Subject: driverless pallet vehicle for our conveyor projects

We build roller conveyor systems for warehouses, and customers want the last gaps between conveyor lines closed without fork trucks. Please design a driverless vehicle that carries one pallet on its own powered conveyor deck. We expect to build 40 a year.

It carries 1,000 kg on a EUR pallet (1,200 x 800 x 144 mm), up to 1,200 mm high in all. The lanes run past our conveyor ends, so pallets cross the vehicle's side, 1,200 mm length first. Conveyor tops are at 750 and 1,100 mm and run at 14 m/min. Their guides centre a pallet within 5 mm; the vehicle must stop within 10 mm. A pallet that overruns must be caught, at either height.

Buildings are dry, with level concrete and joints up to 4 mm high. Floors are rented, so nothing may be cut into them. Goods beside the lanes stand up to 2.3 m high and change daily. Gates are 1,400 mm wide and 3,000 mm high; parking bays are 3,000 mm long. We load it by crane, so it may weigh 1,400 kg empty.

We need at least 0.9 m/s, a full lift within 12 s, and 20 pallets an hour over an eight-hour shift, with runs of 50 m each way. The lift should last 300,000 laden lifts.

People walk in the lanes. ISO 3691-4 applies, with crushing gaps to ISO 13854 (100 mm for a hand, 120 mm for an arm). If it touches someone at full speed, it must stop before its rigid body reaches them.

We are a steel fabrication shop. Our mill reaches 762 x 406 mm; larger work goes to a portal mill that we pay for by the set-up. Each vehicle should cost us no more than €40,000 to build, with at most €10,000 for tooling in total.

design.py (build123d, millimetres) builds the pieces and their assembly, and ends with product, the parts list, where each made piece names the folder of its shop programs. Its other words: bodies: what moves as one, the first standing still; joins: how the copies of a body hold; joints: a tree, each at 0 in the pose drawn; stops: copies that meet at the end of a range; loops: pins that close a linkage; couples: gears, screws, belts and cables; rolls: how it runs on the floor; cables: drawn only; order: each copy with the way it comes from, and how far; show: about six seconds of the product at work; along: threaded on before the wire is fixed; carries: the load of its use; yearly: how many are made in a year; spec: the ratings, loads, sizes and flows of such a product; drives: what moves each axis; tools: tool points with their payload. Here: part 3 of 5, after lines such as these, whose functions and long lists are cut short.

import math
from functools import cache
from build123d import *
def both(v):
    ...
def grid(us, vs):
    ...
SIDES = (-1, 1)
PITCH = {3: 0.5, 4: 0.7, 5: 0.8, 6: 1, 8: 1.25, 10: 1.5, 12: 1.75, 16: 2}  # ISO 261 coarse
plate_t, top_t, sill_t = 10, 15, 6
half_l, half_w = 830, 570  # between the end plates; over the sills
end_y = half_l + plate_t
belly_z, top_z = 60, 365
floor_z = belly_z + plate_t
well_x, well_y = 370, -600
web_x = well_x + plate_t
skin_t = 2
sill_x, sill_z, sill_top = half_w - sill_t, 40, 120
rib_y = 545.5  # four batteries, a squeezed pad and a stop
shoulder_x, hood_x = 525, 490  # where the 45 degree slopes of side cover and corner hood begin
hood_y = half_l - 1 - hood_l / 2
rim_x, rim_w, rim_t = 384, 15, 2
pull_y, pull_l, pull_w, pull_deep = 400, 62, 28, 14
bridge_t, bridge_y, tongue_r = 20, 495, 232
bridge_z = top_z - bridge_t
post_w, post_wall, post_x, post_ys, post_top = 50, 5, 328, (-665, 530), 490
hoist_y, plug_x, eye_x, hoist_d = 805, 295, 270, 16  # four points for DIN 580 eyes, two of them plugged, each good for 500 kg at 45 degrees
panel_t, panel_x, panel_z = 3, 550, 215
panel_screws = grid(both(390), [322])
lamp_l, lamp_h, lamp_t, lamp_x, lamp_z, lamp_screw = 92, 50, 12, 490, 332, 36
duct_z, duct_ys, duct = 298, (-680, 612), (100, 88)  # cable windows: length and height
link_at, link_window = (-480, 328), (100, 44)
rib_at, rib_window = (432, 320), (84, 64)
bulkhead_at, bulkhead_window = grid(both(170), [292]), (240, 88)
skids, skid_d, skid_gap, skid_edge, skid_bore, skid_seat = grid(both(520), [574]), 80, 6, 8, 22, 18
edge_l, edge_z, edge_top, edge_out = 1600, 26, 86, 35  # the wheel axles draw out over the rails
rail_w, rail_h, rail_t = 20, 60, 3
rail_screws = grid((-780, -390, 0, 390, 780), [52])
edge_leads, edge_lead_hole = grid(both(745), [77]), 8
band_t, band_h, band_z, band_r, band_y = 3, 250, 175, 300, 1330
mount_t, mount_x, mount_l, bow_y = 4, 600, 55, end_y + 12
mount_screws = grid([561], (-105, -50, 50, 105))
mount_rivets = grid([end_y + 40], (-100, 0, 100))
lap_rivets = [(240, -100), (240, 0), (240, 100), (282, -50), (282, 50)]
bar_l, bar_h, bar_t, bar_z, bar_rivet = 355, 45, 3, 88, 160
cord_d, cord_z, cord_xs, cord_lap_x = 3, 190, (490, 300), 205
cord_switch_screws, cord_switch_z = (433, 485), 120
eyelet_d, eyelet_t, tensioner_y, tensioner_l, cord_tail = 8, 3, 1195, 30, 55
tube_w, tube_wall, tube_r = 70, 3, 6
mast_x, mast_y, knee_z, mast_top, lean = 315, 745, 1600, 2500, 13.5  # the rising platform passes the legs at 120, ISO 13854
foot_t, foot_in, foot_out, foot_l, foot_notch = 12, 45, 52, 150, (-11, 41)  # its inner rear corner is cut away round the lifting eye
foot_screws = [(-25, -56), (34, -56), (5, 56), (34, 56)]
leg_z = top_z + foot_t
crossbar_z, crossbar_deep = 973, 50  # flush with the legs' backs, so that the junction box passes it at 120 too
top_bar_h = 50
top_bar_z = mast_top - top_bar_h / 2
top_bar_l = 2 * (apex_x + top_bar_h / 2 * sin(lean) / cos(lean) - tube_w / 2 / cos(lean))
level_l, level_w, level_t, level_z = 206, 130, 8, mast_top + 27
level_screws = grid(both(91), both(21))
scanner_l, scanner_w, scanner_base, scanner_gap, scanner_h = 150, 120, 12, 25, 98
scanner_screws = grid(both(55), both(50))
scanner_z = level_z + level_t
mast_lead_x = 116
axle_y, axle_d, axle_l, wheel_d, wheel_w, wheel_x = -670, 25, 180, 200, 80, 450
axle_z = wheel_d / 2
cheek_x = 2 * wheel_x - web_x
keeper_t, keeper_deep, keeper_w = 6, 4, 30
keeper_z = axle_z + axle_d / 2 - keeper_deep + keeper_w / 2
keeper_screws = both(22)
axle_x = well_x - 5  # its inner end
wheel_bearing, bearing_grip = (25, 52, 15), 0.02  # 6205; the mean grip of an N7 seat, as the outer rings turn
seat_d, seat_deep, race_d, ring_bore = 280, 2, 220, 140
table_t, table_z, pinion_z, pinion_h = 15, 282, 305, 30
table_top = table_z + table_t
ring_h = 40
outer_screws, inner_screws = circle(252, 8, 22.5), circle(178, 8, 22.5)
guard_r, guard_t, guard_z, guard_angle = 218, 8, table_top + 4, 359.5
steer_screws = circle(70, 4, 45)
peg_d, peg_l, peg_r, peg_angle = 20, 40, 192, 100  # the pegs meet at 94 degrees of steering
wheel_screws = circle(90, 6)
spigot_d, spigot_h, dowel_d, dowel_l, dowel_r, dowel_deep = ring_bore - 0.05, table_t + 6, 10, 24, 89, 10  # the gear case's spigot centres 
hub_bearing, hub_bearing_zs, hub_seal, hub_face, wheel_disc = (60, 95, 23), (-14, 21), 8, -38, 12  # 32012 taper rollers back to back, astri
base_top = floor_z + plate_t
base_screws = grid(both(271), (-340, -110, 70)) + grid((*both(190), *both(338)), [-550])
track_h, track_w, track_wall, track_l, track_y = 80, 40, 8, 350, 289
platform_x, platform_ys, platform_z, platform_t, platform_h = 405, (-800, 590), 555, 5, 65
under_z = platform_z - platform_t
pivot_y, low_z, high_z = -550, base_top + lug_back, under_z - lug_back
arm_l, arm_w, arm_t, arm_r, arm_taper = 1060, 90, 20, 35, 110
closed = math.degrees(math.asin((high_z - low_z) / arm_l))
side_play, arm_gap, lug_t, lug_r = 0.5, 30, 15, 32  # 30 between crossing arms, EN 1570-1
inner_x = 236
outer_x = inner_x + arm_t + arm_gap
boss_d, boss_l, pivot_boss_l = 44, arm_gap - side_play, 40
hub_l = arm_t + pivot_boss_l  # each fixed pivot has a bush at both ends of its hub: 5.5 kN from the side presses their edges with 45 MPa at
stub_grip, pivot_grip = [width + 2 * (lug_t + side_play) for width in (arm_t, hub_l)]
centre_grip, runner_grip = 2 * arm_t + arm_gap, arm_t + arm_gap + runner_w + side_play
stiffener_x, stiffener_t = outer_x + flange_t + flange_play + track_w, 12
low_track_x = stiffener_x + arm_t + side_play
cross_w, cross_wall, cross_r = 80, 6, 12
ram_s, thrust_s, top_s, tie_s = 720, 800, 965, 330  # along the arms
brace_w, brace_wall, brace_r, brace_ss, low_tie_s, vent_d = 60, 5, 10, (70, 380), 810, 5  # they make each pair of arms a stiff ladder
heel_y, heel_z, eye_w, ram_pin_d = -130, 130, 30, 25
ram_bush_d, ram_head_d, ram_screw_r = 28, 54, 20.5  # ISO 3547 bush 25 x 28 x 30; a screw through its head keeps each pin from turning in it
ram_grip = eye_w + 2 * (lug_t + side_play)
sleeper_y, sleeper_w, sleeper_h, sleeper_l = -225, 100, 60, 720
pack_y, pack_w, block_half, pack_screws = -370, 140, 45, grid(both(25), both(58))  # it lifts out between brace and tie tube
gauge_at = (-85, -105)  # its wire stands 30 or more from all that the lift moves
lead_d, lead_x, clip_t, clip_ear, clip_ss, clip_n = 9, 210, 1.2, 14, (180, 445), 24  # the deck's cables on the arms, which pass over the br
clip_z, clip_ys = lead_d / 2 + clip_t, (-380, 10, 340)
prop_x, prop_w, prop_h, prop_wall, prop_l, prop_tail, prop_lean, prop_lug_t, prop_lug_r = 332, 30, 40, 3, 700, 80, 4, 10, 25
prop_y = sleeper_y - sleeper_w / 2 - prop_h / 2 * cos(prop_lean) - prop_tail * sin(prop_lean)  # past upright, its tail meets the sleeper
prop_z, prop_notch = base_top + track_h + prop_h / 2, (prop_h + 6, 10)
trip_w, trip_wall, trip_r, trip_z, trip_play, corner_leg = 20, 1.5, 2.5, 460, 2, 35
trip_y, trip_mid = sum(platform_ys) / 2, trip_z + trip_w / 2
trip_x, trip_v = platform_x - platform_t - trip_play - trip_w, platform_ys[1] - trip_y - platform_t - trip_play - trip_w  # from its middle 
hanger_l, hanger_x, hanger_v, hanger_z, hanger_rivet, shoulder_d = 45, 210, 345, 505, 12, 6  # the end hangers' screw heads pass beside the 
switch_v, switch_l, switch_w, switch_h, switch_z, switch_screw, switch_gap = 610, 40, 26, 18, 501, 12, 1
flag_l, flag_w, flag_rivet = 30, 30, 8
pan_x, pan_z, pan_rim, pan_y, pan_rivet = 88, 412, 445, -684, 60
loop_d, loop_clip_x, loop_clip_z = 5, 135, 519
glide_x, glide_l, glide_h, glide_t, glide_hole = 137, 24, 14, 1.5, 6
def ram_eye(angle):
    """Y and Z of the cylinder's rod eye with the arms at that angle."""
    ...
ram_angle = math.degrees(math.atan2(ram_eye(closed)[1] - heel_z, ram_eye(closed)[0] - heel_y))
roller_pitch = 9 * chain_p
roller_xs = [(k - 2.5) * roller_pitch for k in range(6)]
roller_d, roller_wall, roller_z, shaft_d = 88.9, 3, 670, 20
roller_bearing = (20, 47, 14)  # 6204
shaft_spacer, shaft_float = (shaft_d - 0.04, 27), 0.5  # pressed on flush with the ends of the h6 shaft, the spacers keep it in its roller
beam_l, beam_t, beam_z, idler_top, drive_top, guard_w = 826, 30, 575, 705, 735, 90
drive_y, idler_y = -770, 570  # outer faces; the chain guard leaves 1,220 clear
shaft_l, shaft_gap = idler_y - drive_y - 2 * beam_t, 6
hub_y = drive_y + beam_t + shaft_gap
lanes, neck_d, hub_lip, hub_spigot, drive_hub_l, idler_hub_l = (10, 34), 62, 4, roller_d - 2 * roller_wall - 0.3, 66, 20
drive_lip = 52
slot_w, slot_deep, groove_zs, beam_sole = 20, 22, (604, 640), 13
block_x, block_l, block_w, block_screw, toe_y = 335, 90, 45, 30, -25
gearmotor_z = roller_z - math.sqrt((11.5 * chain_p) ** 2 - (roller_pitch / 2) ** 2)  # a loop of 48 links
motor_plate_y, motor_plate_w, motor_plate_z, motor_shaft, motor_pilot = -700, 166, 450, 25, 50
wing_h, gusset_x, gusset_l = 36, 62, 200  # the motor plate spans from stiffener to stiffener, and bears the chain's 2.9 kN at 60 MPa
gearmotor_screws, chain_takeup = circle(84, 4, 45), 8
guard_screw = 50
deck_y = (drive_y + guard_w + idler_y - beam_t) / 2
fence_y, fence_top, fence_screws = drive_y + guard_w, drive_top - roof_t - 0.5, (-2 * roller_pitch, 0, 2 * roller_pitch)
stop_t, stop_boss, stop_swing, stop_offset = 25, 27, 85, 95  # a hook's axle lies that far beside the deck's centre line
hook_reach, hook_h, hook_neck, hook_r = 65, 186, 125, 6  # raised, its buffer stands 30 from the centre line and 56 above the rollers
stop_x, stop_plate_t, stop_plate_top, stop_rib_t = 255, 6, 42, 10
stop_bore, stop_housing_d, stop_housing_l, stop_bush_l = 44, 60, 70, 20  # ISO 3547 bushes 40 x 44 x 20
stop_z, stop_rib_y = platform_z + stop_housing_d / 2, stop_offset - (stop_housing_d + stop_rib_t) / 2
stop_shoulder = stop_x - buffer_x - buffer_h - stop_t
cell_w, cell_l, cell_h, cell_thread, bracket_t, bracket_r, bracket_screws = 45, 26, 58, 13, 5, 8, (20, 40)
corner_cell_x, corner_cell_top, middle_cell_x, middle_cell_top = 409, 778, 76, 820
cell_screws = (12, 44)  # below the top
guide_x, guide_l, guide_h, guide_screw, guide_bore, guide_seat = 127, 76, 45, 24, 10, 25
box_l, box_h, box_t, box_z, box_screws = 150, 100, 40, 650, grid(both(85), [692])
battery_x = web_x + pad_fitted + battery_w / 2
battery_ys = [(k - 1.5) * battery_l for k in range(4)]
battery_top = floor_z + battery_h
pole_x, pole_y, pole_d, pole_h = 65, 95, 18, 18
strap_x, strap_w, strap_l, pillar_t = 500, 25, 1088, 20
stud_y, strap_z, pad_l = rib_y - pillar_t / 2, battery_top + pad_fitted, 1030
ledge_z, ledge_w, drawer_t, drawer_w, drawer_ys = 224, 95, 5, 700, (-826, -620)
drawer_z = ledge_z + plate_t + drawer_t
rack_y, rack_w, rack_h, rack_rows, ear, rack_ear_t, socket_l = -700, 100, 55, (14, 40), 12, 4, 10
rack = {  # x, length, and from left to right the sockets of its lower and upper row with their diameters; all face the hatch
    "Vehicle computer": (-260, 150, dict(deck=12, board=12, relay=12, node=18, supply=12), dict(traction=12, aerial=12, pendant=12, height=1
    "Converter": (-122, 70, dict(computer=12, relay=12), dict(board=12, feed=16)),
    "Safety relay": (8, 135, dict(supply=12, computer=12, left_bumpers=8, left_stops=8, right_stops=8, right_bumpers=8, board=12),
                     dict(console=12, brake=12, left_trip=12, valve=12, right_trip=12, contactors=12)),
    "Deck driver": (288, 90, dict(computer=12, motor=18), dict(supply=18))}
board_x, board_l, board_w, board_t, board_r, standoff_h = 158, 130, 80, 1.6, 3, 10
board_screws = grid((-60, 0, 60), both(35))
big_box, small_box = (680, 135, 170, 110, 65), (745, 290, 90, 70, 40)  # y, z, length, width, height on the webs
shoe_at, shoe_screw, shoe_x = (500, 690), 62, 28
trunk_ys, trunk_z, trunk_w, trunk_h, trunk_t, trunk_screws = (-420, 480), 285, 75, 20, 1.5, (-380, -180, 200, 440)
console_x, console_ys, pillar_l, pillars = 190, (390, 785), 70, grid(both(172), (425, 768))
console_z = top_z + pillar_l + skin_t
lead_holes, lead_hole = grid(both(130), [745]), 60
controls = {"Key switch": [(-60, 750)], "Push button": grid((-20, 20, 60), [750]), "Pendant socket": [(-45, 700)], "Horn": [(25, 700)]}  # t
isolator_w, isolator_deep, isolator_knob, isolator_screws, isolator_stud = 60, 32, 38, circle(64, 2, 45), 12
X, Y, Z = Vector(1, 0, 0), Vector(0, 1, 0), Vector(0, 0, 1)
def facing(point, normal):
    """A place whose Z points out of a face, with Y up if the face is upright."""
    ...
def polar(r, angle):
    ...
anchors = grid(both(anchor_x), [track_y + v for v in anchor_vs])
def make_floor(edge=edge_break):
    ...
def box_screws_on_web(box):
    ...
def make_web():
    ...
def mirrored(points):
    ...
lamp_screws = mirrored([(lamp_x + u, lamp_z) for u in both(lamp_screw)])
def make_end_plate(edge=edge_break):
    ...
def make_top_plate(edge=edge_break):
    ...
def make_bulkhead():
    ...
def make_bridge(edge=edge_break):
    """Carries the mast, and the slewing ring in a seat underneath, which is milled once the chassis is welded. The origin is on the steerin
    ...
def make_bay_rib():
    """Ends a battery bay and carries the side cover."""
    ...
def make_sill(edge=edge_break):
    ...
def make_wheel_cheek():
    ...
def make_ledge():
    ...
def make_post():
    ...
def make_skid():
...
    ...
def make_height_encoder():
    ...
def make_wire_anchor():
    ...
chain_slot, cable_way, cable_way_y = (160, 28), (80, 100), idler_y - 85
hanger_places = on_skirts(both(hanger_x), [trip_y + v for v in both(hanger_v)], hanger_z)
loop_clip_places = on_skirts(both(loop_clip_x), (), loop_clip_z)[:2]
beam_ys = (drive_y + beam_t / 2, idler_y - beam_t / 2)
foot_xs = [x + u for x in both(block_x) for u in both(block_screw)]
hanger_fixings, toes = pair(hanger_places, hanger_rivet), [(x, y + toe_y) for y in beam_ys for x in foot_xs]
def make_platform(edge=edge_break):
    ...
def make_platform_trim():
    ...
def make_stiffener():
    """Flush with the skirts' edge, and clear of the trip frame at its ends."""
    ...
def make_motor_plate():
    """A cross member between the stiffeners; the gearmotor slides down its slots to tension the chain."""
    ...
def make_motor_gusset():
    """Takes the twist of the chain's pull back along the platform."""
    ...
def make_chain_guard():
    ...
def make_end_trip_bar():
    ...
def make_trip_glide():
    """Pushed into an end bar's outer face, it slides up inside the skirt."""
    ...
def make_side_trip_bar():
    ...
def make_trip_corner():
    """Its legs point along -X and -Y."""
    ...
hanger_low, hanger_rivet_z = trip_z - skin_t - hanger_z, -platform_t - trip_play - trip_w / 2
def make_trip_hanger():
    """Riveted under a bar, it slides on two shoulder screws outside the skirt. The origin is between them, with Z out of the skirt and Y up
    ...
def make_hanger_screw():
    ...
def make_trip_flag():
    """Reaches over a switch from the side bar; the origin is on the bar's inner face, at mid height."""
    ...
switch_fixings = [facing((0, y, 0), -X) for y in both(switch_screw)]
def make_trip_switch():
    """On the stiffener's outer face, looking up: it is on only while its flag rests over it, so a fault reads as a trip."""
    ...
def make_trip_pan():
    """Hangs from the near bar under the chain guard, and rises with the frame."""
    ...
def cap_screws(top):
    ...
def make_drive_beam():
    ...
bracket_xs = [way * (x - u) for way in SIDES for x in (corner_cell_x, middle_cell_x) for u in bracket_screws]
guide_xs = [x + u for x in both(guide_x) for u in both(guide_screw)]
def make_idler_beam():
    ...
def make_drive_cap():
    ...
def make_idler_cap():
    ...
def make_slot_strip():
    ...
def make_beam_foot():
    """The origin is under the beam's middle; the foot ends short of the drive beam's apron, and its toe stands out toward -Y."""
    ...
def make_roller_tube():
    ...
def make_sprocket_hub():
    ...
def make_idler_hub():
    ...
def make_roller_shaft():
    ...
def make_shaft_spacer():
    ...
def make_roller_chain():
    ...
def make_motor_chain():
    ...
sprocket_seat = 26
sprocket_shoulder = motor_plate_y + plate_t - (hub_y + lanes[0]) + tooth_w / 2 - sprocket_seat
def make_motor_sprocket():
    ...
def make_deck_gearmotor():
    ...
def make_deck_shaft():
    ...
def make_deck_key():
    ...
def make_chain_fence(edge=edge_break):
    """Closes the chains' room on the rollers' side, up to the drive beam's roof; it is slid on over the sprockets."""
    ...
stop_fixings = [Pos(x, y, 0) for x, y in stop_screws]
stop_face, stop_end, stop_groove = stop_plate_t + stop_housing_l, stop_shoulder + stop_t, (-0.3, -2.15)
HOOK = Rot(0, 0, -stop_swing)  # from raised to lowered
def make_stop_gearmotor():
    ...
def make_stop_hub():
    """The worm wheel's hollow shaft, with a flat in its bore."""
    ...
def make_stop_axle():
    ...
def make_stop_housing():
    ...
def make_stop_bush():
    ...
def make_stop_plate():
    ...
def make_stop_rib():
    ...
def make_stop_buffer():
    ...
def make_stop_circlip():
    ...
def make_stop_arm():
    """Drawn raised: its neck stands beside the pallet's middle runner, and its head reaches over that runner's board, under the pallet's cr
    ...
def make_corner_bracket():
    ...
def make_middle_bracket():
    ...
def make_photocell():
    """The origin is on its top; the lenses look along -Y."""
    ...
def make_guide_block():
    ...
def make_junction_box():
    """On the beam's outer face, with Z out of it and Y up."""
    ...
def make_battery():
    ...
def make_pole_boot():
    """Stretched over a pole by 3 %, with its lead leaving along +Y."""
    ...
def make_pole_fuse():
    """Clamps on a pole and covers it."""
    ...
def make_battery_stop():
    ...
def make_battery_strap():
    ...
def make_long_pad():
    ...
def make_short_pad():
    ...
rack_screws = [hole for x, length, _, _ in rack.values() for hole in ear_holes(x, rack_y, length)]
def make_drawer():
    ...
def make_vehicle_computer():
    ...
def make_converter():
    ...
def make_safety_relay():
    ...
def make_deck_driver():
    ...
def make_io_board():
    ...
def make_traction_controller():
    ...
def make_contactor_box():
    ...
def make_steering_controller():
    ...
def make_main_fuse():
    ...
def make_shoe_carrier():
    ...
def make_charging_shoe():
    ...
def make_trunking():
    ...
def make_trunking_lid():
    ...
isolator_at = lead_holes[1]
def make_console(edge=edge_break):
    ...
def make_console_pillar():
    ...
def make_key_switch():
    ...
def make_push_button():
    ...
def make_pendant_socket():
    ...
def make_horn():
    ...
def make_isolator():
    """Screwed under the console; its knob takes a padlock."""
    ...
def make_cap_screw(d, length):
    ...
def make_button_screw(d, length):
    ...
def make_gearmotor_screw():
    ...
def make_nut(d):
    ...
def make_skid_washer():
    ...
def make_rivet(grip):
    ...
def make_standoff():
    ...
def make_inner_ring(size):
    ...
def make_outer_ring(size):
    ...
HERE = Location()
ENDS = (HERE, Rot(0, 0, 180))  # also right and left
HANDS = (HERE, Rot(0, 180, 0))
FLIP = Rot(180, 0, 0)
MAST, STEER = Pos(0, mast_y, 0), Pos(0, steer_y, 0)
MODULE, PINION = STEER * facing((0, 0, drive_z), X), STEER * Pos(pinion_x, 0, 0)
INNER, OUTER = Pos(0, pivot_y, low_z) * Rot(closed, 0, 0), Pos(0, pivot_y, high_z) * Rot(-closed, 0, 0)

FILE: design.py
RAM = Pos(0, heel_y, heel_z) * Rot(ram_angle - 90, 0, 0)
GEARMOTOR = facing((0, motor_plate_y + plate_t, gearmotor_z), -Y)
BEAMS = (Pos(0, drive_y, 0), Pos(0, idler_y, 0) * ENDS[1])
WHEELS = [facing((way * wheel_x, axle_y, axle_z), X * way) for way in SIDES]
STOPS = [facing((way * stop_x, deck_y - way * stop_offset, stop_z), X * -way) for way in SIDES]
ROLLERS = [facing((x, hub_y, roller_z), Y) for x in roller_xs]
HOODS = [end * Pos(0, y, 0) for end in ENDS for y in both(hood_y)]
BUTTONS = [hood * on_slope(hood_x, 0) for hood in HOODS]
BRACKETS = {x: [Pos(0, beam_ys[1], idler_top) * end * Pos(x, 0, 0) for end in ENDS] for x in (corner_cell_x, middle_cell_x)}
CELLS = ((corner_cell_x, corner_cell_top), (middle_cell_x, middle_cell_top))
BOXES = {name: facing((way * web_x, *box[:2]), X * way) for name, way, box in (
    ("Traction controller", -1, big_box), ("Steering controller", -1, small_box), ("Contactor box", 1, big_box), ("Main fuse", 1, small_box))}
span = shaft_l - 2 * shaft_gap  # over a roller's hubs
TRIP = Pos(0, trip_y, trip_mid)
FLAGS = [TRIP * end * Pos(trip_x, v, 0) for end in ENDS[::-1] for v in both(switch_v)]
pole, pole_ys = battery_x - pole_x, [y + v for y in battery_ys for v in both(pole_y)]
CORDS = [[Vector(way * x, end * y, cord_z) for x, y in ((start, inside), (start, end_y + 2), (to, band_y - 6), (to, band_y + 14))]
         for end in SIDES for way in SIDES for start, inside, to in ((cord_xs[0], half_l, 0), (cord_xs[1], half_l - 10, cord_lap_x))]


def up(z):
    return Pos(0, 0, z)


def spots(points, z):
    return [Pos(x, y, z) for x, y in points]


def at_ends(points, y):
    """Places that face out of both ends of the vehicle, at these X and Z."""
    return [end * facing((x, -y, z), -Y) for end in ENDS for x, z in points]


def across(frame, x, s, way=1):
    """A place on each side of a scissor frame, s along it, that points outward (or inward)."""
    return [frame * facing((side * x, s, 0), X * side * way) for side in SIDES]


def tracks(x, z):
    return [Pos(0, track_y, z) * end * Pos(-x, 0, 0) for end in ENDS]


def lugs(x):
    """The lugs beside the pivots' hubs, which begin at that X."""
    return [side * (x + hub_l / 2 + u) for side in SIDES for u in both((pivot_grip - lug_t) / 2)]


PROPS = spots(grid(both(prop_x), [prop_y]), prop_z)
upper_hub_x = outer_x - pivot_boss_l
PIVOT_PINS = across(INNER, inner_x - side_play - lug_t, 0) + across(OUTER, outer_x + arm_t + side_play + lug_t, 0, -1)
STUB_PINS = across(OUTER, outer_x + stub_grip, arm_l, -1) + across(Pos(0, prop_y, prop_z), prop_x + stub_grip / 2, 0, -1)
CENTRE_PINS, RUNNER_PINS = across(INNER, inner_x + centre_grip, arm_l / 2, -1), across(INNER, inner_x + runner_grip, arm_l, -1)
RUNNERS = across(INNER, outer_x, arm_l) + across(OUTER, outer_x + arm_t + side_play, arm_l)
RAM_PINS = [facing((-ram_grip / 2, *at), X) * Rot(0, 0, turn) for at, turn in (((heel_y, heel_z), 0), (ram_eye(closed), closed + 180))]
ram_lug_xs = both(eye_w / 2 + side_play + lug_t / 2)

AT = {
    "Floor": [up(belly_z)],
    "Web": spots(grid(both(well_x + plate_t / 2), [0]), 0),
    "End plate": [end * Pos(0, -half_l, 0) for end in ENDS],
    "Top plate": [up(top_z - top_t)],
    "Bulkhead": [Pos(0, well_y, 0)],
    "Bridge": [STEER * up(bridge_z)],
    "Bay rib": [end * Pos(0, y, 0) for end in ENDS for y in both(rib_y + plate_t / 2)],
    "Sill": spots(grid(both(sill_x + sill_t / 2), [0]), 0),
    "Wheel cheek": spots(grid(both(cheek_x + plate_t / 2), [axle_y]), 0),
    "Ledge": [up(ledge_z + plate_t / 2) * hand for hand in HANDS],
    "Battery stop": spots(grid(both(strap_x), both(stud_y)), floor_z),
    "Post": spots(grid(both(post_x), post_ys), top_z),
    "Skid": spots(skids, belly_z),
    "Skid washer": [place * FLIP for place in spots(skids, belly_z - skid_seat)],
    "Duct trim": [facing((way * (well_x + plate_t / 2), y, duct_z), X * -way) for way in SIDES for y in duct_ys],
    "Link trim": [facing((way * (well_x + plate_t / 2), *link_at), X * -way) for way in SIDES],
    "Rib trim": [facing((x, rib_y + plate_t / 2, rib_at[1]), Y) for x in both(rib_at[0])],
    "Bulkhead trim": [facing((x, well_y - plate_t / 2, z), Y) for x, z in bulkhead_at],
    "Lead grommet": spots(lead_holes, bridge_z + bridge_t / 2),
    "Sill grommet": [facing((way * (sill_x + sill_t / 2), y, z), X * -way) for way in SIDES for y, z in edge_leads],
    "Throat grommet": [STEER * up(top_z - (bridge_t - seat_deep) / 2)],
    "Side cover": list(ENDS),
    "Cover screw": [end * place for end in ENDS for place in cover_fixings],
    "Cover pull": [end * on_slope(shoulder_x, y) for end in ENDS for y in both(pull_y)],
    "Rim strip": [end * Pos(rim_x, 0, top_z) for end in ENDS],
    "Corner hood": HOODS,
    "Hood screw": [hood * place for hood in HOODS for place in hood_fixings],
    "Stop collar": BUTTONS,
    "Stop button": [place * up(1.5) for place in BUTTONS],
    "Button nut": [place * up(-skin_t) * FLIP for place in BUTTONS + spots(sum(controls.values(), []), console_z)],
    "End panel": [end * Pos(0, -end_y, 0) for end in ENDS],
    "Panel screw": at_ends(panel_screws, end_y + panel_t),
    "Lamp": [end * facing((way * lamp_x, -end_y - panel_t, lamp_z), -Y) * turn for end in ENDS for way, turn in zip((1, -1), ENDS)],
    "Lamp screw": at_ends(lamp_screws, end_y + panel_t + lamp_t),
    "Hoist plug": spots(grid(both(plug_x), [-hoist_y]), top_z),
    "Lifting eye": spots(grid(both(eye_x), [hoist_y]), top_z),
    "Eye chain": [Pos(0, hoist_y, top_z + eye_z)],
    "Edge rail": [end * Pos(half_w, 0, edge_top) * FLIP for end in ENDS],
    "Rail screw": [end * facing((half_w + rail_t, y, z), X) for end in ENDS for y, z in rail_screws],
    "Safety edge": [end * Pos(half_w, 0, 0) for end in ENDS],
    "Bumper mount": [end * Pos(0, -end_y, band_z) * hand for end in ENDS for hand in HANDS],
    "Mount screw": at_ends(mirrored([(x, band_z + z) for x, z in mount_screws]), end_y + mount_t),
    "Bumper bow": [end * up(band_z) * hand for end in ENDS for hand in HANDS],
    "Mount rivet": [end * up(band_z) * hand * facing((mount_x + band_t, -y, z), X) for end in ENDS for hand in HANDS for y, z in mount_rivets],
    "Bumper front": [end * Pos(0, -band_y - band_t, band_z) for end in ENDS],
    "Lap rivet": at_ends(mirrored([(x, band_z + z) for x, z in lap_rivets]), band_y + 2 * band_t),
    "Bumper bar": [end * Pos(0, -band_y - 2 * band_t, band_z + z) for end in ENDS for z in both(bar_z)],
    "Bar rivet": at_ends(grid(both(bar_rivet), (band_z - bar_z, band_z + bar_z)), band_y + 2 * band_t + bar_t),
    "Cord stop": at_ends(cord_ends, band_y + 2 * band_t) + at_ends(grid(both(cord_xs[1]), [cord_z]), half_l - 10),
    "Cord eyelet": at_ends(mirrored(grid(cord_xs, [cord_z])), end_y),
    "Cord tensioner": [facing(a + (b - a) * (tensioner_y - abs(a.Y)) / abs(b.Y - a.Y), (b - a).normalized()) for _, a, b, _ in CORDS],
    "Cord switch": [end * Pos(x, -half_l, cord_switch_z) for end in ENDS for x in both(sum(cord_switch_screws) / 2)],
    "Switch screw": at_ends(mirrored(grid(cord_switch_screws, [cord_switch_z])), end_y),
    "Mast foot": [up(top_z + foot_t / 2) * hand * Pos(mast_x, mast_y, 0) for hand in HANDS[::-1]],
    "Mast screw": spots(mirrored([(mast_x + x, mast_y + y) for x, y in foot_screws]), leg_z),
    "Lower leg": [MAST * end * Pos(mast_x, 0, leg_z) for end in ENDS],
    "Upper leg": [MAST * end * Pos(mast_x, 0, knee_z) * Rot(0, -lean, 0) for end in ENDS],
    "Crossbar": [MAST * facing((tube_w / 2 - mast_x, (tube_w - crossbar_deep) / 2, crossbar_z), X)],
    "Top bar": [MAST * Pos(top_bar_l / 2, 0, top_bar_z) * Rot(0, -90, 0)],
    "Mast cap": [MAST * up(mast_top)],
    "Mast gland": [MAST * Pos(mast_lead_x, 0, mast_top + plate_t)],
    "Aerial": [MAST * up(mast_top - top_bar_h) * FLIP],
    "Levelling plate": [MAST * up(level_z)],
    "Levelling screw": [MAST * place for place in spots(level_screws, scanner_z)],
    "Levelling nut": [MAST * place * FLIP for place in spots(level_screws, level_z)] + [MAST * place for place in spots(level_screws, mast_top + plate_t)],
    "Scanner base": [MAST * up(scanner_z)],
    "Scanner housing": [MAST * up(scanner_z + scanner_base)],
    "Scanner head": [MAST * up(scanner_z + scanner_base + 0.2)],
    "Scanner screw": [MAST * place * FLIP for place in spots(scanner_screws, level_z)],
    "Load wheel": WHEELS,
    "Load tyre": WHEELS,
    "Wheel bearing inner": [wheel * turn * up(wheel_w / 2 - wheel_bearing[2]) for wheel in WHEELS for turn in (HERE, FLIP)],

    "Axle spacer": [wheel * turn * up(wheel_w / 2) for wheel in WHEELS for turn in (HERE, FLIP)],
    "Wheel axle": [wheel * up(axle_x - wheel_x) for wheel in WHEELS],
    "Keeper plate": [Pos(0, axle_y, keeper_z) * end * Pos(cheek_x + plate_t, 0, 0) for end in ENDS[::-1]],
    "Keeper screw": [facing((way * (cheek_x + plate_t + keeper_t), axle_y + y, keeper_z), X * way) for way in SIDES for y in keeper_screws],
    "Outer race": [STEER * up(pinion_z)],
    "Race screw": [STEER * place for place in spots(outer_screws, top_z)],
    "Steering peg": [STEER * Pos(peg_r, 0, bridge_z - peg_l)] + [STEER * Pos(polar(peg_r, angle)) * up(table_top) for angle in both(peg_angle)],
    "Gear guard": [STEER * up(guard_z) * Rot(0, 0, 90)],
    "Inner race": [STEER * up(table_top)],
    "Turntable screw": [STEER * place for place in spots(inner_screws, table_top + ring_h - 11)],
    "Turntable": [STEER * up(table_z)],
    "Dowel": [STEER * Pos(0, dowel_r, table_z - dowel_deep)],
    "Steering gearmotor": [PINION * up(table_z)],
    "Steering shaft": [PINION * up(table_z)],
    "Steering screw": [PINION * place for place in spots(steer_screws, table_top)],
    "Steering key": [PINION * up(pinion_z)],
    "Steering pinion": [PINION * up(pinion_z)],
    "Shaft washer": [PINION * up(pinion_z + pinion_h), GEARMOTOR * up(sprocket_shoulder + sprocket_seat)],
    **{name: [MODULE] for name in ("Gear case", "Drive hub", "Drive wheel", "Drive tyre", "Traction motor", "Traction rotor", "Traction brake", "Traction encoder")},
    "Hub seal": [MODULE * up(hub_bearing_zs[0] - hub_seal)],
    "Hub bearing": [MODULE * up(z) for z in hub_bearing_zs],
    "Wheel screw": [MODULE * place * FLIP for place in spots(wheel_screws, hub_face - wheel_disc)],
    "Lift base": [up(floor_z)],
    "Base screw": spots(base_screws, base_top),
    "Anchor screw": [place * FLIP for place in spots(anchors, belly_z)],
    "Prop lug": [prop * Pos(x, 0, 0) for prop in PROPS for x in both((stub_grip - prop_lug_t) / 2)],
    "Service prop": [prop * facing((0, -prop_tail, 0), Y) for prop in PROPS],
    "Track": tracks(low_track_x, base_top + track_h / 2) + tracks(stiffener_x, under_z - track_h / 2),
    "Sleeper": [facing((-sleeper_l / 2, sleeper_y, base_top + sleeper_h / 2), X)],
    "Pivot lug": spots(grid(lugs(inner_x), [pivot_y]), low_z) + [place * FLIP for place in spots(grid(lugs(upper_hub_x), [pivot_y]), high_z)],
    "Heel lug": spots(grid(ram_lug_xs, [heel_y]), heel_z),
    "Inner arm": [INNER * Pos(x, 0, 0) for x in both(inner_x + arm_t / 2)],
    "Outer arm": [OUTER * Pos(x, 0, 0) for x in both(outer_x + arm_t / 2)],
    "Cross tube": [INNER * facing((-inner_x, s, 0), X) for s in (thrust_s, top_s)],
    "Tie tube": [OUTER * facing((-outer_x, tie_s, 0), X)],
    "Brace tube": [INNER * facing((-inner_x, s, 0), X) for s in brace_ss],
    "Lower tie": [OUTER * facing((-outer_x, low_tie_s, 0), X)],
    "Cable clip": [place * Rot(0, 0, 180) for s in clip_ss for place in across(INNER * up(clip_n), inner_x, s, -1)]
    + [OUTER * Pos(way * (lead_x - clip_ear), tie_s, -cross_w / 2) * Rot(0, 0, -90 * way) * FLIP for way in SIDES]
    + [Pos(clip_ear - lead_x, y, under_z) * Rot(0, 0, 90) * FLIP for y in clip_ys],
    "Rod lug": [INNER * Pos(x, ram_s, 0) * Rot(90, 0, 0) for x in ram_lug_xs],
    "Bush": across(INNER, inner_x, 0) + across(OUTER, outer_x, 0) + across(OUTER, outer_x, arm_l / 2) + across(INNER, inner_x + pivot_boss_l, 0) + across(OUTER, upper_hub_x, 0),
    "Runner bush": RUNNERS,
    "Pivot boss": across(INNER, inner_x + arm_t, 0) + across(OUTER, upper_hub_x, 0),
    "Arm boss": [INNER * facing((side * (inner_x + arm_t), s, 0), X * side) for side in SIDES for s in (arm_l / 2, arm_l)],
    "Runner": RUNNERS,
    "Pivot pin": PIVOT_PINS,
    "Stub pin": STUB_PINS,
    "Centre pin": CENTRE_PINS,
    "Runner pin": RUNNER_PINS,
    "Pivot circlip": [place * up(length + pin_float + 0.05) for pins, length in ((PIVOT_PINS, pivot_grip), (STUB_PINS, stub_grip), (CENTRE_PINS, centre_grip), (RUNNER_PINS, runner_grip))
                      for place in pins],
    "Cylinder barrel": [RAM],
    "Cylinder rod": [RAM],
    "Eye bush": [place * up(lug_t + side_play) for place in RAM_PINS],
    "Cylinder pin": RAM_PINS,
    "Pin screw": [place * Pos(ram_screw_r, 0, -head_t) * FLIP for place in RAM_PINS],
    "Cylinder circlip": [place * up(ram_grip + pin_float + 0.05) for place in RAM_PINS],
    "Valve block": [Pos(0, pack_y, base_top)],
    "Oil tank": [Pos(0, pack_y, base_top)],
    "Pump motor": [facing((-40, pack_y, base_top + 80), -X)],
    "Pack screw": spots([(x, pack_y + y) for x, y in pack_screws], base_top + 8),
    "Height encoder": [Pos(*gauge_at, base_top)],
    "Encoder screw": spots(ear_holes(*gauge_at, gauge_l), base_top + 3),
    "Wire anchor": [Pos(*gauge_at, under_z) * FLIP],
    "Platform": [HERE],
    "Platform trim": [Pos(0, cable_way_y, platform_z - platform_t / 2)],
    "Stiffener": spots(grid(both(stiffener_x + stiffener_t / 2), [0]), 0),
    "Motor plate": [Pos(0, motor_plate_y, 0)],
    "Motor gusset": spots(grid(both(gusset_x), [motor_plate_y + plate_t]), 0),
    "Chain guard": [Pos(0, motor_plate_y, 0)],
    "Guard screw": [place * FLIP for place in spots(grid(both(guard_screw), [motor_plate_y + plate_t / 2]), motor_plate_z - skin_t)],
    "End trip bar": [TRIP * end * facing((-trip_x, -trip_v - trip_w / 2, 0), X) for end in ENDS],
    "Side trip bar": [TRIP * end * facing((trip_x + trip_w / 2, -trip_v, 0), Y) for end in ENDS[::-1]],
    "Trip corner": [TRIP * Pos(u * (trip_x + trip_w / 2), v * (trip_v + trip_w / 2), 0) * Rot(0, 0, turn) for (v, u), turn in zip(grid(SIDES, SIDES), (180, -90, 90, 0))],
    "Trip hanger": hanger_places,
    "Hanger screw": hanger_fixings,
    "Trip glide": [TRIP * end * facing((x, -trip_v - trip_w, 0), -Y) for end in ENDS for x in both(glide_x)],
    "Trip flag": FLAGS,
    "Trip pan": [HERE],
    "Trip rivet": [place * facing((x, hanger_low, hanger_rivet_z), -Y) for place in hanger_places for x in both(hanger_rivet)]
    + [flag * facing((-skin_t, y, 0), -X) for flag in FLAGS for y in both(flag_rivet)] + [TRIP * facing((x, skin_t - trip_v, 0), Y) for x in both(pan_rivet)],
    "Trip switch": [flag * Pos(stiffener_x + stiffener_t - trip_x, 0, switch_z - trip_mid) for flag in FLAGS],
    "Loop clip": [place * up(-platform_t) * FLIP for place in loop_clip_places],
    "Drive beam": BEAMS[:1],
    "Idler beam": BEAMS[1:],
    "Drive cap": [BEAMS[0] * Pos(x, 0, 0) for x in both(beam_l / 2 + skin_t / 2)],
    "Idler cap": [BEAMS[1] * Pos(x, 0, 0) for x in both(beam_l / 2 + skin_t / 2)],
    "Cap screw": [beam * facing((way * (beam_l / 2 + skin_t), y, z), X * way) for beam, top in zip(BEAMS, (drive_top, idler_top)) for way in SIDES for y, z in cap_screws(top)],
    "Slot strip": [beam * up(roller_z) for beam in BEAMS],
    "Beam foot": [Pos(x, y, platform_z) for y in beam_ys for x in both(block_x)],
    "Toe screw": spots(toes, beam_z),
    "Toe nut": [place * FLIP for place in spots(toes, under_z)],
    "Foot screw": [Pos(x, y, under_z) * FLIP for y in beam_ys for x in foot_xs],
    "Sprocket hub": ROLLERS,
    "Roller tube": [roller * up(drive_lip + hub_lip) for roller in ROLLERS],
    "Idler hub": [roller * up(span) * FLIP for roller in ROLLERS],
    "Roller bearing inner": [roller * end for roller in ROLLERS for end in (HERE, up(span) * FLIP)],
    "Shaft spacer": [roller * end * up(shaft_float) for roller in ROLLERS for end in (FLIP, up(span))],
    "Roller shaft": [roller * up(-shaft_gap) for roller in ROLLERS],
    "Roller screw": [beam * facing((x, slot_deep, roller_z), -Y) for beam in BEAMS for x in roller_xs],
    "Roller chain": [facing(((k - 2) * roller_pitch, hub_y + lanes[k % 2], roller_z), -Y) for k in (0, 1, 3, 4)],
    "Motor chain": [facing((0, hub_y + lanes[0], roller_z), -Y)],
    "Deck gearmotor": [GEARMOTOR],
    "Deck shaft": [GEARMOTOR],
    "Deck key": [GEARMOTOR * up(sprocket_shoulder)],
    "Motor sprocket": [GEARMOTOR * up(sprocket_shoulder)],
    "Gearmotor screw": [GEARMOTOR * place for place in spots(gearmotor_screws, plate_t)],
    "Chain fence": [HERE],
    "Fence screw": spots(grid(fence_screws, [fence_y + 16]), platform_z + skin_t),
    "Stop gearmotor": STOPS,
    "Stop hub": STOPS,
    "Stop screw": [stop * place * up(stop_plate_t) for stop in STOPS for place in stop_fixings],
    "Stop rib": [Pos(0, deck_y - way * stop_rib_y, stop_z) for way in SIDES],
    "Stop plate": STOPS,
    "Stop housing": [stop * up(stop_plate_t) for stop in STOPS],
    "Stop bush": [stop * up(z) for stop in STOPS for z in (stop_plate_t, stop_face - stop_bush_l)],
    "Stop buffer": [stop * HOOK * Pos(-hook_reach, hook_h, stop_end) for stop in STOPS],
    "Stop axle": STOPS,
    "Stop circlip": [stop * up(stop_groove[1] + 0.05) for stop in STOPS],
    "Stop arm": [stop * HOOK * up(stop_shoulder) for stop in STOPS],
    "Corner bracket": BRACKETS[corner_cell_x],
    "Middle bracket": BRACKETS[middle_cell_x],
    "Bracket screw": spots(grid(bracket_xs, beam_ys[1:]), idler_top + bracket_t),
    "Photocell": [Pos(way * (x - bracket_t - cell_w / 2), beam_ys[1], top) for x, top in CELLS for way in (1, -1)],
    "Photocell screw": [facing((way * x, beam_ys[1], top - v), X * way) for x, top in CELLS for way in (1, -1) for v in cell_screws],
    "Guide block": spots(grid(both(guide_x), beam_ys[1:]), idler_top),
    "Guide screw": spots(grid(guide_xs, beam_ys[1:]), idler_top + guide_seat),
    "Junction box": [facing((0, idler_y, box_z), Y)],
    "Box screw": [facing((x, idler_y + 3, z), Y) for x, z in box_screws],
    "Battery": [end * Pos(battery_x, y, floor_z) for end in ENDS for y in battery_ys],
    "Pole fuse": spots(grid(both(pole), pole_ys[:1]), battery_top),
    "Pole boot": [Pos(x, y, battery_top) * ENDS[k % 2] for x in both(pole) for k, y in enumerate(pole_ys[1:])],
    "Battery strap": spots(grid(both(strap_x), [0]), strap_z + strap_w / 2),
    "Strap screw": spots(grid(both(strap_x), both(stud_y)), strap_z + strap_w),
    "Long pad": [facing((way * web_x, 0, 190), X * way) for way in SIDES] + [Pos(x, 0, strap_z) * Rot(0, 0, 90) * FLIP for x in both(strap_x)],
    "Short pad": [facing((x, way * (rib_y - pillar_t), 190), Y * -way) * Rot(0, 0, 90) for x in both(strap_x) for way in SIDES],
    "Drawer": [up(drawer_z)],
    "Drawer screw": spots(grid(both(plug_x), [-hoist_y]), drawer_z),
    **{name: [Pos(x, rack_y, drawer_z)] for name, (x, *_) in rack.items()},
    "Module screw": spots(rack_screws, drawer_z + rack_ear_t),
    "Standoff": [Pos(board_x, rack_y, 0) * place for place in spots(board_screws, drawer_z - drawer_t)],
    "IO board": [Pos(board_x, rack_y, drawer_z - drawer_t + standoff_h)],
    **{name: [place] for name, place in BOXES.items()},
    "Controller screw": [facing((way * (web_x + 3), y, z), X * way) for way in SIDES for box in (big_box, small_box) for y, z in box_screws_on_web(box)],
    **{name: [up(trunk_z) * hand * Pos(well_x, 0, 0) for hand in HANDS[::-1]] for name in ("Trunking", "Trunking lid")},
    "Trunking screw": [facing((way * (well_x - trunk_t), y, trunk_z), X * -way) for way in SIDES for y in trunk_screws],
    "Console": [HERE],
    "Console pillar": spots(pillars, top_z),
    "Console screw": spots(pillars, console_z) + [Pos(*isolator_at) * place for place in spots(isolator_screws, console_z)],
    **{name: spots(points, console_z) for name, points in controls.items()},
    "Isolator": [Pos(*isolator_at, console_z - skin_t)],
    "Shoe carrier": [Pos(*shoe_at, belly_z)],
    "Charging shoe": [Pos(shoe_at[0] + x, shoe_at[1], belly_z) for x in both(shoe_x)],
    "Shoe screw": [Pos(shoe_at[0], shoe_at[1] + y, belly_z - 10) * FLIP for y in both(shoe_screw)],
}
AT["Wheel bearing outer"], AT["Roller bearing outer"] = AT["Wheel bearing inner"], AT["Roller bearing inner"]
AT["Clip screw"] = [place * up(2 * clip_t) for place in AT["Cable clip"] + AT["Loop clip"]]
AT["Trip switch screw"] = [switch * place * up(stiffener_t) for switch in AT["Trip switch"] for place in switch_fixings]
AT["Skid screw"] = [place * up(2) for place in AT["Skid washer"]]
AT["Shaft screw"] = [place * up(3) for place in AT["Shaft washer"]]
AT["Board screw"] = [place * up(standoff_h + board_t) for place in AT["Standoff"]]

CAP_SCREWS = {  # thread, length
    "Mast screw": (12, 30), "Levelling screw": (8, 35), "Keeper screw": (8, 16), "Race screw": (10, 35), "Turntable screw": (10, 60),
    "Steering screw": (6, 25), "Wheel screw": (10, 25), "Base screw": (10, 20), "Anchor screw": (10, 20), "Pack screw": (8, 16), "Foot screw": (8, 40), "Roller screw": (12, 25),
    "Guide screw": (5, 35), "Drawer screw": (5, 12), "Strap screw": (8, 40), "Skid screw": (10, 30)}
BUTTON_SCREWS = {
    "Cover screw": (5, 10), "Hood screw": (5, 8), "Panel screw": (6, 12), "Lamp screw": (4, 25), "Rail screw": (5, 8), "Mount screw": (6, 12), "Switch screw": (6, 25),
    "Scanner screw": (5, 16), "Shaft screw": (8, 20), "Encoder screw": (5, 12), "Guard screw": (5, 10), "Pin screw": (6, 16), "Trip switch screw": (4, 20),
    "Cap screw": (4, 10), "Stop screw": (5, 16), "Fence screw": (5, 8), "Clip screw": (5, 8), "Bracket screw": (5, 16), "Photocell screw": (4, 16), "Box screw": (5, 10),
    "Module screw": (4, 8), "Board screw": (3, 6), "Controller screw": (5, 12), "Shoe screw": (6, 20), "Trunking screw": (5, 10), "Console screw": (5, 10), "Toe screw": (6, 35)}
RIVETS = {"Mount rivet": mount_t + band_t, "Lap rivet": 2 * band_t, "Bar rivet": band_t + bar_t, "Trip rivet": skin_t + trip_wall}


def copies(piece, name):
    return [place * piece for place in AT[name]]


def screws(name):
    return copies(make_cap_screw(*CAP_SCREWS[name]) if name in CAP_SCREWS else make_button_screw(*BUTTON_SCREWS[name]), name)


def rivets(name):
    return copies(make_rivet(RIVETS[name]), name)


if __name__ == "__main__":
    assembly = Compound(children=[
        *copies(make_floor(), "Floor"),  # Floor
        *copies(make_web(), "Web"),  # Web
        *copies(make_end_plate(), "End plate"),  # End plate
        *copies(make_top_plate(), "Top plate"),  # Top plate
        *copies(make_bulkhead(), "Bulkhead"),  # Bulkhead
        *copies(make_bridge(), "Bridge"),  # Bridge
        *copies(make_bay_rib(), "Bay rib"),  # Bay rib
        *copies(make_sill(), "Sill"),  # Sill
        *copies(make_wheel_cheek(), "Wheel cheek"),  # Wheel cheek
        *copies(make_ledge(), "Ledge"),  # Ledge
        *copies(make_battery_stop(), "Battery stop"),  # Battery stop
        *copies(make_post(), "Post"),  # Post
        *copies(make_skid(), "Skid"),  # Skid
        *copies(make_skid_washer(), "Skid washer"),  # Skid washer
        *screws("Skid screw"),  # Skid screw
        *copies(make_duct_trim(), "Duct trim"),  # Duct trim
        *copies(make_link_trim(), "Link trim"),  # Link trim
        *copies(make_rib_trim(), "Rib trim"),  # Rib trim
        *copies(make_bulkhead_trim(), "Bulkhead trim"),  # Bulkhead trim
        *copies(make_lead_grommet(), "Lead grommet"),  # Lead grommet
        *copies(make_sill_grommet(), "Sill grommet"),  # Sill grommet
        *copies(make_throat_grommet(), "Throat grommet"),  # Throat grommet
        *copies(make_side_cover(), "Side cover"),  # Side cover
        *screws("Cover screw"),  # Cover screw
        *copies(make_cover_pull(), "Cover pull"),  # Cover pull
        *copies(make_rim_strip(), "Rim strip"),  # Rim strip
        *copies(make_corner_hood(), "Corner hood"),  # Corner hood
        *screws("Hood screw"),  # Hood screw
        *copies(make_stop_collar(), "Stop collar"),  # Stop collar
        *copies(make_stop_button(), "Stop button"),  # Stop button
        *copies(make_button_nut(), "Button nut"),  # Button nut
        *copies(make_end_panel(), "End panel"),  # End panel
        *screws("Panel screw"),  # Panel screw
        *copies(make_lamp(), "Lamp"),  # Lamp
        *screws("Lamp screw"),  # Lamp screw
        *copies(make_hoist_plug(), "Hoist plug"),  # Hoist plug
        *copies(make_lifting_eye(), "Lifting eye"),  # Lifting eye
        *copies(make_eye_chain(), "Eye chain"),  # Eye chain
        *copies(make_edge_rail(), "Edge rail"),  # Edge rail
        *screws("Rail screw"),  # Rail screw
        *copies(make_safety_edge(), "Safety edge"),  # Safety edge
        *copies(make_bumper_mount(), "Bumper mount"),  # Bumper mount
        *screws("Mount screw"),  # Mount screw
        *copies(make_bumper_bow(), "Bumper bow"),  # Bumper bow
        *rivets("Mount rivet"),  # Mount rivet
        *copies(make_bumper_front(), "Bumper front"),  # Bumper front
        *rivets("Lap rivet"),  # Lap rivet
        *copies(make_bumper_bar(), "Bumper bar"),  # Bumper bar
        *rivets("Bar rivet"),  # Bar rivet
        *copies(make_cord_stop(), "Cord stop"),  # Cord stop
        *copies(make_cord_eyelet(), "Cord eyelet"),  # Cord eyelet
        *copies(make_cord_tensioner(), "Cord tensioner"),  # Cord tensioner
        *copies(make_cord_switch(), "Cord switch"),  # Cord switch
        *screws("Switch screw"),  # Switch screw
        *copies(make_mast_foot(), "Mast foot"),  # Mast foot
        *screws("Mast screw"),  # Mast screw
        *copies(make_lower_leg(), "Lower leg"),  # Lower leg
        *copies(make_upper_leg(), "Upper leg"),  # Upper leg
        *copies(make_crossbar(), "Crossbar"),  # Crossbar
        *copies(make_top_bar(), "Top bar"),  # Top bar
        *copies(make_mast_cap(), "Mast cap"),  # Mast cap
        *copies(make_mast_gland(), "Mast gland"),  # Mast gland
        *copies(make_aerial(), "Aerial"),  # Aerial
        *copies(make_levelling_plate(), "Levelling plate"),  # Levelling plate
        *screws("Levelling screw"),  # Levelling screw
        *copies(make_nut(8), "Levelling nut"),  # Levelling nut
        *copies(make_scanner_base(), "Scanner base"),  # Scanner base
        *copies(make_scanner_housing(), "Scanner housing"),  # Scanner housing
        *copies(make_scanner_head(), "Scanner head"),  # Scanner head
        *screws("Scanner screw"),  # Scanner screw
        *copies(make_load_wheel(), "Load wheel"),  # Load wheel
        *copies(make_load_tyre(), "Load tyre"),  # Load tyre
        *copies(make_inner_ring(wheel_bearing), "Wheel bearing inner"),  # Wheel bearing inner
        *copies(make_axle_spacer(), "Axle spacer"),  # Axle spacer
        *copies(make_wheel_axle(), "Wheel axle"),  # Wheel axle
        *copies(make_keeper_plate(), "Keeper plate"),  # Keeper plate
        *screws("Keeper screw"),  # Keeper screw
        *copies(make_outer_race(), "Outer race"),  # Outer race
        *screws("Race screw"),  # Race screw
        *copies(make_steering_peg(), "Steering peg"),  # Steering peg
        *copies(make_gear_guard(), "Gear guard"),  # Gear guard
        *copies(make_inner_race(), "Inner race"),  # Inner race
        *screws("Turntable screw"),  # Turntable screw
        *copies(make_turntable(), "Turntable"),  # Turntable
        *copies(make_dowel(), "Dowel"),  # Dowel
        *copies(make_steering_gearmotor(), "Steering gearmotor"),  # Steering gearmotor
        *copies(make_steering_shaft(), "Steering shaft"),  # Steering shaft
        *screws("Steering screw"),  # Steering screw
        *copies(make_steering_key(), "Steering key"),  # Steering key
        *copies(make_steering_pinion(), "Steering pinion"),  # Steering pinion
        *copies(make_shaft_washer(), "Shaft washer"),  # Shaft washer
        *copies(make_gear_case(), "Gear case"),  # Gear case
        *copies(make_drive_hub(), "Drive hub"),  # Drive hub
        *copies(make_drive_wheel(), "Drive wheel"),  # Drive wheel
        *copies(make_drive_tyre(), "Drive tyre"),  # Drive tyre
        *copies(make_traction_motor(), "Traction motor"),  # Traction motor
        *copies(make_traction_rotor(), "Traction rotor"),  # Traction rotor
        *copies(make_traction_brake(), "Traction brake"),  # Traction brake
        *copies(make_traction_encoder(), "Traction encoder"),  # Traction encoder
        *copies(make_hub_seal(), "Hub seal"),  # Hub seal
        *copies(make_hub_bearing(), "Hub bearing"),  # Hub bearing
        *screws("Wheel screw"),  # Wheel screw
        *copies(make_lift_base(), "Lift base"),  # Lift base
        *screws("Base screw"),  # Base screw
        *screws("Anchor screw"),  # Anchor screw
        *copies(make_prop_lug(), "Prop lug"),  # Prop lug
        *copies(make_service_prop(), "Service prop"),  # Service prop
        *copies(make_track(), "Track"),  # Track
        *copies(make_sleeper(), "Sleeper"),  # Sleeper
        *copies(make_pivot_lug(), "Pivot lug"),  # Pivot lug
        *copies(make_heel_lug(), "Heel lug"),  # Heel lug
        *copies(make_inner_arm(), "Inner arm"),  # Inner arm
        *copies(make_outer_arm(), "Outer arm"),  # Outer arm
        *copies(make_cross_tube(), "Cross tube"),  # Cross tube
        *copies(make_tie_tube(), "Tie tube"),  # Tie tube
        *copies(make_brace_tube(), "Brace tube"),  # Brace tube
        *copies(make_lower_tie(), "Lower tie"),  # Lower tie
        *copies(make_cable_clip(), "Cable clip"),  # Cable clip
        *copies(make_rod_lug(), "Rod lug"),  # Rod lug
        *copies(make_bush(), "Bush"),  # Bush
        *copies(make_runner_bush(), "Runner bush"),  # Runner bush
        *copies(make_pivot_boss(), "Pivot boss"),  # Pivot boss
        *copies(make_arm_boss(), "Arm boss"),  # Arm boss
        *copies(make_runner(), "Runner"),  # Runner
        *copies(make_pivot_pin(), "Pivot pin"),  # Pivot pin
        *copies(make_stub_pin(), "Stub pin"),  # Stub pin
        *copies(make_centre_pin(), "Centre pin"),  # Centre pin
        *copies(make_runner_pin(), "Runner pin"),  # Runner pin
        *copies(make_pivot_circlip(), "Pivot circlip"),  # Pivot circlip
        *copies(make_cylinder_barrel(), "Cylinder barrel"),  # Cylinder barrel
        *copies(make_cylinder_rod(), "Cylinder rod"),  # Cylinder rod
        *copies(make_eye_bush(), "Eye bush"),  # Eye bush
        *copies(make_cylinder_pin(), "Cylinder pin"),  # Cylinder pin
        *screws("Pin screw"),  # Pin screw
        *copies(make_cylinder_circlip(), "Cylinder circlip"),  # Cylinder circlip
        *copies(make_valve_block(), "Valve block"),  # Valve block
        *copies(make_oil_tank(), "Oil tank"),  # Oil tank
        *copies(make_pump_motor(), "Pump motor"),  # Pump motor
        *screws("Pack screw"),  # Pack screw
        *copies(make_height_encoder(), "Height encoder"),  # Height encoder
        *screws("Encoder screw"),  # Encoder screw
        *copies(make_wire_anchor(), "Wire anchor"),  # Wire anchor
        *copies(make_platform(), "Platform"),  # Platform
        *copies(make_platform_trim(), "Platform trim"),  # Platform trim
        *copies(make_stiffener(), "Stiffener"),  # Stiffener
        *copies(make_motor_plate(), "Motor plate"),  # Motor plate
        *copies(make_motor_gusset(), "Motor gusset"),  # Motor gusset
        *copies(make_chain_guard(), "Chain guard"),  # Chain guard
        *screws("Guard screw"),  # Guard screw
        *copies(make_end_trip_bar(), "End trip bar"),  # End trip bar
        *copies(make_side_trip_bar(), "Side trip bar"),  # Side trip bar
        *copies(make_trip_corner(), "Trip corner"),  # Trip corner
        *copies(make_trip_hanger(), "Trip hanger"),  # Trip hanger
        *copies(make_hanger_screw(), "Hanger screw"),  # Hanger screw
        *copies(make_trip_glide(), "Trip glide"),  # Trip glide
        *copies(make_trip_flag(), "Trip flag"),  # Trip flag
        *copies(make_trip_pan(), "Trip pan"),  # Trip pan
        *rivets("Trip rivet"),  # Trip rivet
        *copies(make_trip_switch(), "Trip switch"),  # Trip switch
        *screws("Trip switch screw"),  # Trip switch screw
        *copies(make_cable_clip(loop_d), "Loop clip"),  # Loop clip
        *copies(make_drive_beam(), "Drive beam"),  # Drive beam
        *copies(make_idler_beam(), "Idler beam"),  # Idler beam
        *copies(make_drive_cap(), "Drive cap"),  # Drive cap
        *copies(make_idler_cap(), "Idler cap"),  # Idler cap
        *screws("Cap screw"),  # Cap screw
        *copies(make_slot_strip(), "Slot strip"),  # Slot strip
        *copies(make_beam_foot(), "Beam foot"),  # Beam foot
        *screws("Toe screw"),  # Toe screw
        *copies(make_nut(6), "Toe nut"),  # Toe nut
        *screws("Foot screw"),  # Foot screw

        *copies(make_sprocket_hub(), "Sprocket hub"),  # Sprocket hub
        *copies(make_roller_tube(), "Roller tube"),  # Roller tube
        *copies(make_idler_hub(), "Idler hub"),  # Idler hub
        *copies(make_inner_ring(roller_bearing), "Roller bearing inner"),  # Roller bearing inner
        *copies(make_shaft_spacer(), "Shaft spacer"),  # Shaft spacer
        *copies(make_roller_shaft(), "Roller shaft"),  # Roller shaft
        *screws("Roller screw"),  # Roller screw
        *copies(make_roller_chain(), "Roller chain"),  # Roller chain
        *copies(make_motor_chain(), "Motor chain"),  # Motor chain
        *copies(make_deck_gearmotor(), "Deck gearmotor"),  # Deck gearmotor
        *copies(make_deck_shaft(), "Deck shaft"),  # Deck shaft
        *copies(make_deck_key(), "Deck key"),  # Deck key
        *copies(make_motor_sprocket(), "Motor sprocket"),  # Motor sprocket
        *copies(make_gearmotor_screw(), "Gearmotor screw"),  # Gearmotor screw
        *copies(make_chain_fence(), "Chain fence"),  # Chain fence
        *screws("Fence screw"),  # Fence screw
        *copies(make_stop_gearmotor(), "Stop gearmotor"),  # Stop gearmotor
        *copies(make_stop_hub(), "Stop hub"),  # Stop hub
        *screws("Stop screw"),  # Stop screw
        *copies(make_stop_rib(), "Stop rib"),  # Stop rib
        *copies(make_stop_plate(), "Stop plate"),  # Stop plate
        *copies(make_stop_housing(), "Stop housing"),  # Stop housing
        *copies(make_stop_bush(), "Stop bush"),  # Stop bush
        *copies(make_stop_axle(), "Stop axle"),  # Stop axle
        *copies(make_stop_circlip(), "Stop circlip"),  # Stop circlip
        *copies(make_stop_arm(), "Stop arm"),  # Stop arm
        *copies(make_stop_buffer(), "Stop buffer"),  # Stop buffer
        *copies(make_corner_bracket(), "Corner bracket"),  # Corner bracket
        *copies(make_middle_bracket(), "Middle bracket"),  # Middle bracket
        *screws("Bracket screw"),  # Bracket screw
        *copies(make_photocell(), "Photocell"),  # Photocell
        *screws("Photocell screw"),  # Photocell screw
        *copies(make_guide_block(), "Guide block"),  # Guide block
        *screws("Guide screw"),  # Guide screw
        *copies(make_junction_box(), "Junction box"),  # Junction box
        *screws("Box screw"),  # Box screw
        *copies(make_battery(), "Battery"),  # Battery
        *copies(make_pole_fuse(), "Pole fuse"),  # Pole fuse
        *copies(make_pole_boot(), "Pole boot"),  # Pole boot
        *copies(make_battery_strap(), "Battery strap"),  # Battery strap
        *screws("Strap screw"),  # Strap screw
        *copies(make_long_pad(), "Long pad"),  # Long pad
        *copies(make_short_pad(), "Short pad"),  # Short pad
        *copies(make_drawer(), "Drawer"),  # Drawer
        *screws("Drawer screw"),  # Drawer screw
        *copies(make_vehicle_computer(), "Vehicle computer"),  # Vehicle computer
        *copies(make_converter(), "Converter"),  # Converter
        *copies(make_safety_relay(), "Safety relay"),  # Safety relay
        *copies(make_deck_driver(), "Deck driver"),  # Deck driver
        *screws("Module screw"),  # Module screw
        *copies(make_standoff(), "Standoff"),  # Standoff
        *copies(make_io_board(), "IO board"),  # IO board
        *copies(make_traction_controller(), "Traction controller"),  # Traction controller
        *copies(make_steering_controller(), "Steering controller"),  # Steering controller
        *copies(make_contactor_box(), "Contactor box"),  # Contactor box
        *copies(make_main_fuse(), "Main fuse"),  # Main fuse
        *screws("Controller screw"),  # Controller screw
        *copies(make_trunking(), "Trunking"),  # Trunking
        *copies(make_trunking_lid(), "Trunking lid"),  # Trunking lid
        *screws("Trunking screw"),  # Trunking screw
        *copies(make_console(), "Console"),  # Console
        *copies(make_console_pillar(), "Console pillar"),  # Console pillar
        *screws("Console screw"),  # Console screw
        *copies(make_key_switch(), "Key switch"),  # Key switch
        *copies(make_push_button(), "Push button"),  # Push button
        *copies(make_pendant_socket(), "Pendant socket"),  # Pendant socket
        *copies(make_horn(), "Horn"),  # Horn
        *copies(make_isolator(), "Isolator"),  # Isolator
        *copies(make_shoe_carrier(), "Shoe carrier"),  # Shoe carrier
        *copies(make_charging_shoe(), "Charging shoe"),  # Charging shoe
        *screws("Shoe screw"),  # Shoe screw
        *copies(make_outer_ring(wheel_bearing), "Wheel bearing outer"),  # Wheel bearing outer
        *copies(make_outer_ring(roller_bearing), "Roller bearing outer"),  # Roller bearing outer
        *screws("Clip screw"),  # Clip screw
        *screws("Shaft screw"),  # Shaft screw
        *screws("Board screw"),  # Board screw
    ])


# ---- The product
def every(*names):
    return [f"{name}-{k + 1}" for name in names for k in range(len(AT[name]))]


def some(name, *numbers):
    return [f"{name}-{k}" for k in numbers]


def place_of(copy):
    name, _, number = copy.rpartition("-")
    return AT[name][int(number) - 1]


def nearest(name, copy):
    return min(every(name), key=lambda other: (place_of(other).position - place_of(copy).position).length)


def xyz(vector):
    return [round(v, 4) for v in vector]


def made(material, finish, *names, **more):
    return {name: {"folder": name.lower().replace(" ", "_"), "material": material, "finish": finish, **more} for name in names}


def female(d, places, depth, pitch=None):
    return [{"male": False, "d": d, "pitch": pitch or PITCH[d], "from": xyz(place.position), "to": xyz((place * up(-depth)).position)} for place in places]


def male(d, length, pitch=None):
    return [{"male": True, "d": d, "pitch": pitch or PITCH[d], "from": [0, 0, 0], "to": [0, 0, -length]}]


def bought(name, finish, grams, material="steel", **more):
    return {"bought": name, "finish": finish, "material": material, "grams": grams, **more}


RED, BLUE, BLACK, ZINC, ALU = "#b3211c paint", "#2b4a9b paint", "black paint", "zinc steel", "aluminium"
S235, S355, DC01 = "mild steel S235", "structural steel S355", "steel DC01"
DRIVE = "wheel drive: 48 V 1.7 kW AC motor, 30:1 planetary reducer, 20 Nm spring brake with hand release, encoder"
SLEW = "slewing ring bearing, external gear module 3 x 100 teeth"
STEERER = "geared servo motor 48 V 200 W, 40:1, with absolute encoder"
DECK_MOTOR = "geared DC motor 48 V 370 W, 60:1, with brake and encoder"
CYLINDER = "single-acting hydraulic cylinder 63/40 x 180, 207 bar, with breather and hose-burst valve"
PACK = "hydraulic power pack 48 V 1.5 kW, 3.6 l/min, with check, relief, flow-control and 24 V lowering valves"
SCANNER = "laser navigation scanner 24 V 30 W, with mirror motor, 8 turns a second"
STOPPER = "worm geared DC motor 24 V 20 W, 150:1, hollow shaft 14, with end switches"
LOAD_WHEEL = "load wheel 200 x 80, polyurethane on iron, 1000 kg"
DRIVE_WHEEL = "drive wheel 250 x 100, Vulkollan polyurethane on iron, 1900 kg at 4 km/h"
SHOES = "charging contact 100 A, two poles"

PIECES = {
    **made(S235, RED, "Floor", "Web", "End plate", "Top plate", "Bulkhead", "Bay rib", "Sill", "Wheel cheek", "Ledge", "Battery stop", "Post", "End panel", "Gear guard", "Steering peg",
           "Mast foot", "Lower leg", "Upper leg", "Crossbar", "Top bar", "Mast cap"),
    **made(S355, RED, "Bridge"),
    **made(DC01, RED, "Side cover", "Corner hood"),
    **made(S235, BLUE, "Lift base", "Platform", "Stiffener", "Motor plate", "Motor gusset"),
    **made(S355, BLUE, "Track", "Sleeper", "Pivot lug", "Heel lug", "Rod lug", "Inner arm", "Outer arm", "Cross tube", "Tie tube", "Brace tube", "Lower tie",
           "Arm boss", "Pivot boss", "Prop lug"),
    **made(S355, "yellow paint", "Service prop"),
    **made(S355, "dark grey paint", "Stop arm", "Stop axle"),
    **made(S355, BLUE, "Stop housing", "Stop plate", "Stop rib"),
    **made(DC01, BLUE, "Chain guard", "Trip pan"),
    **made(DC01, "#1c2440 paint", "Trip hanger", "Console"),
    **made(DC01, ZINC, "Trip flag"),
    **made(S235, BLACK, "Bumper mount", "Battery strap"),
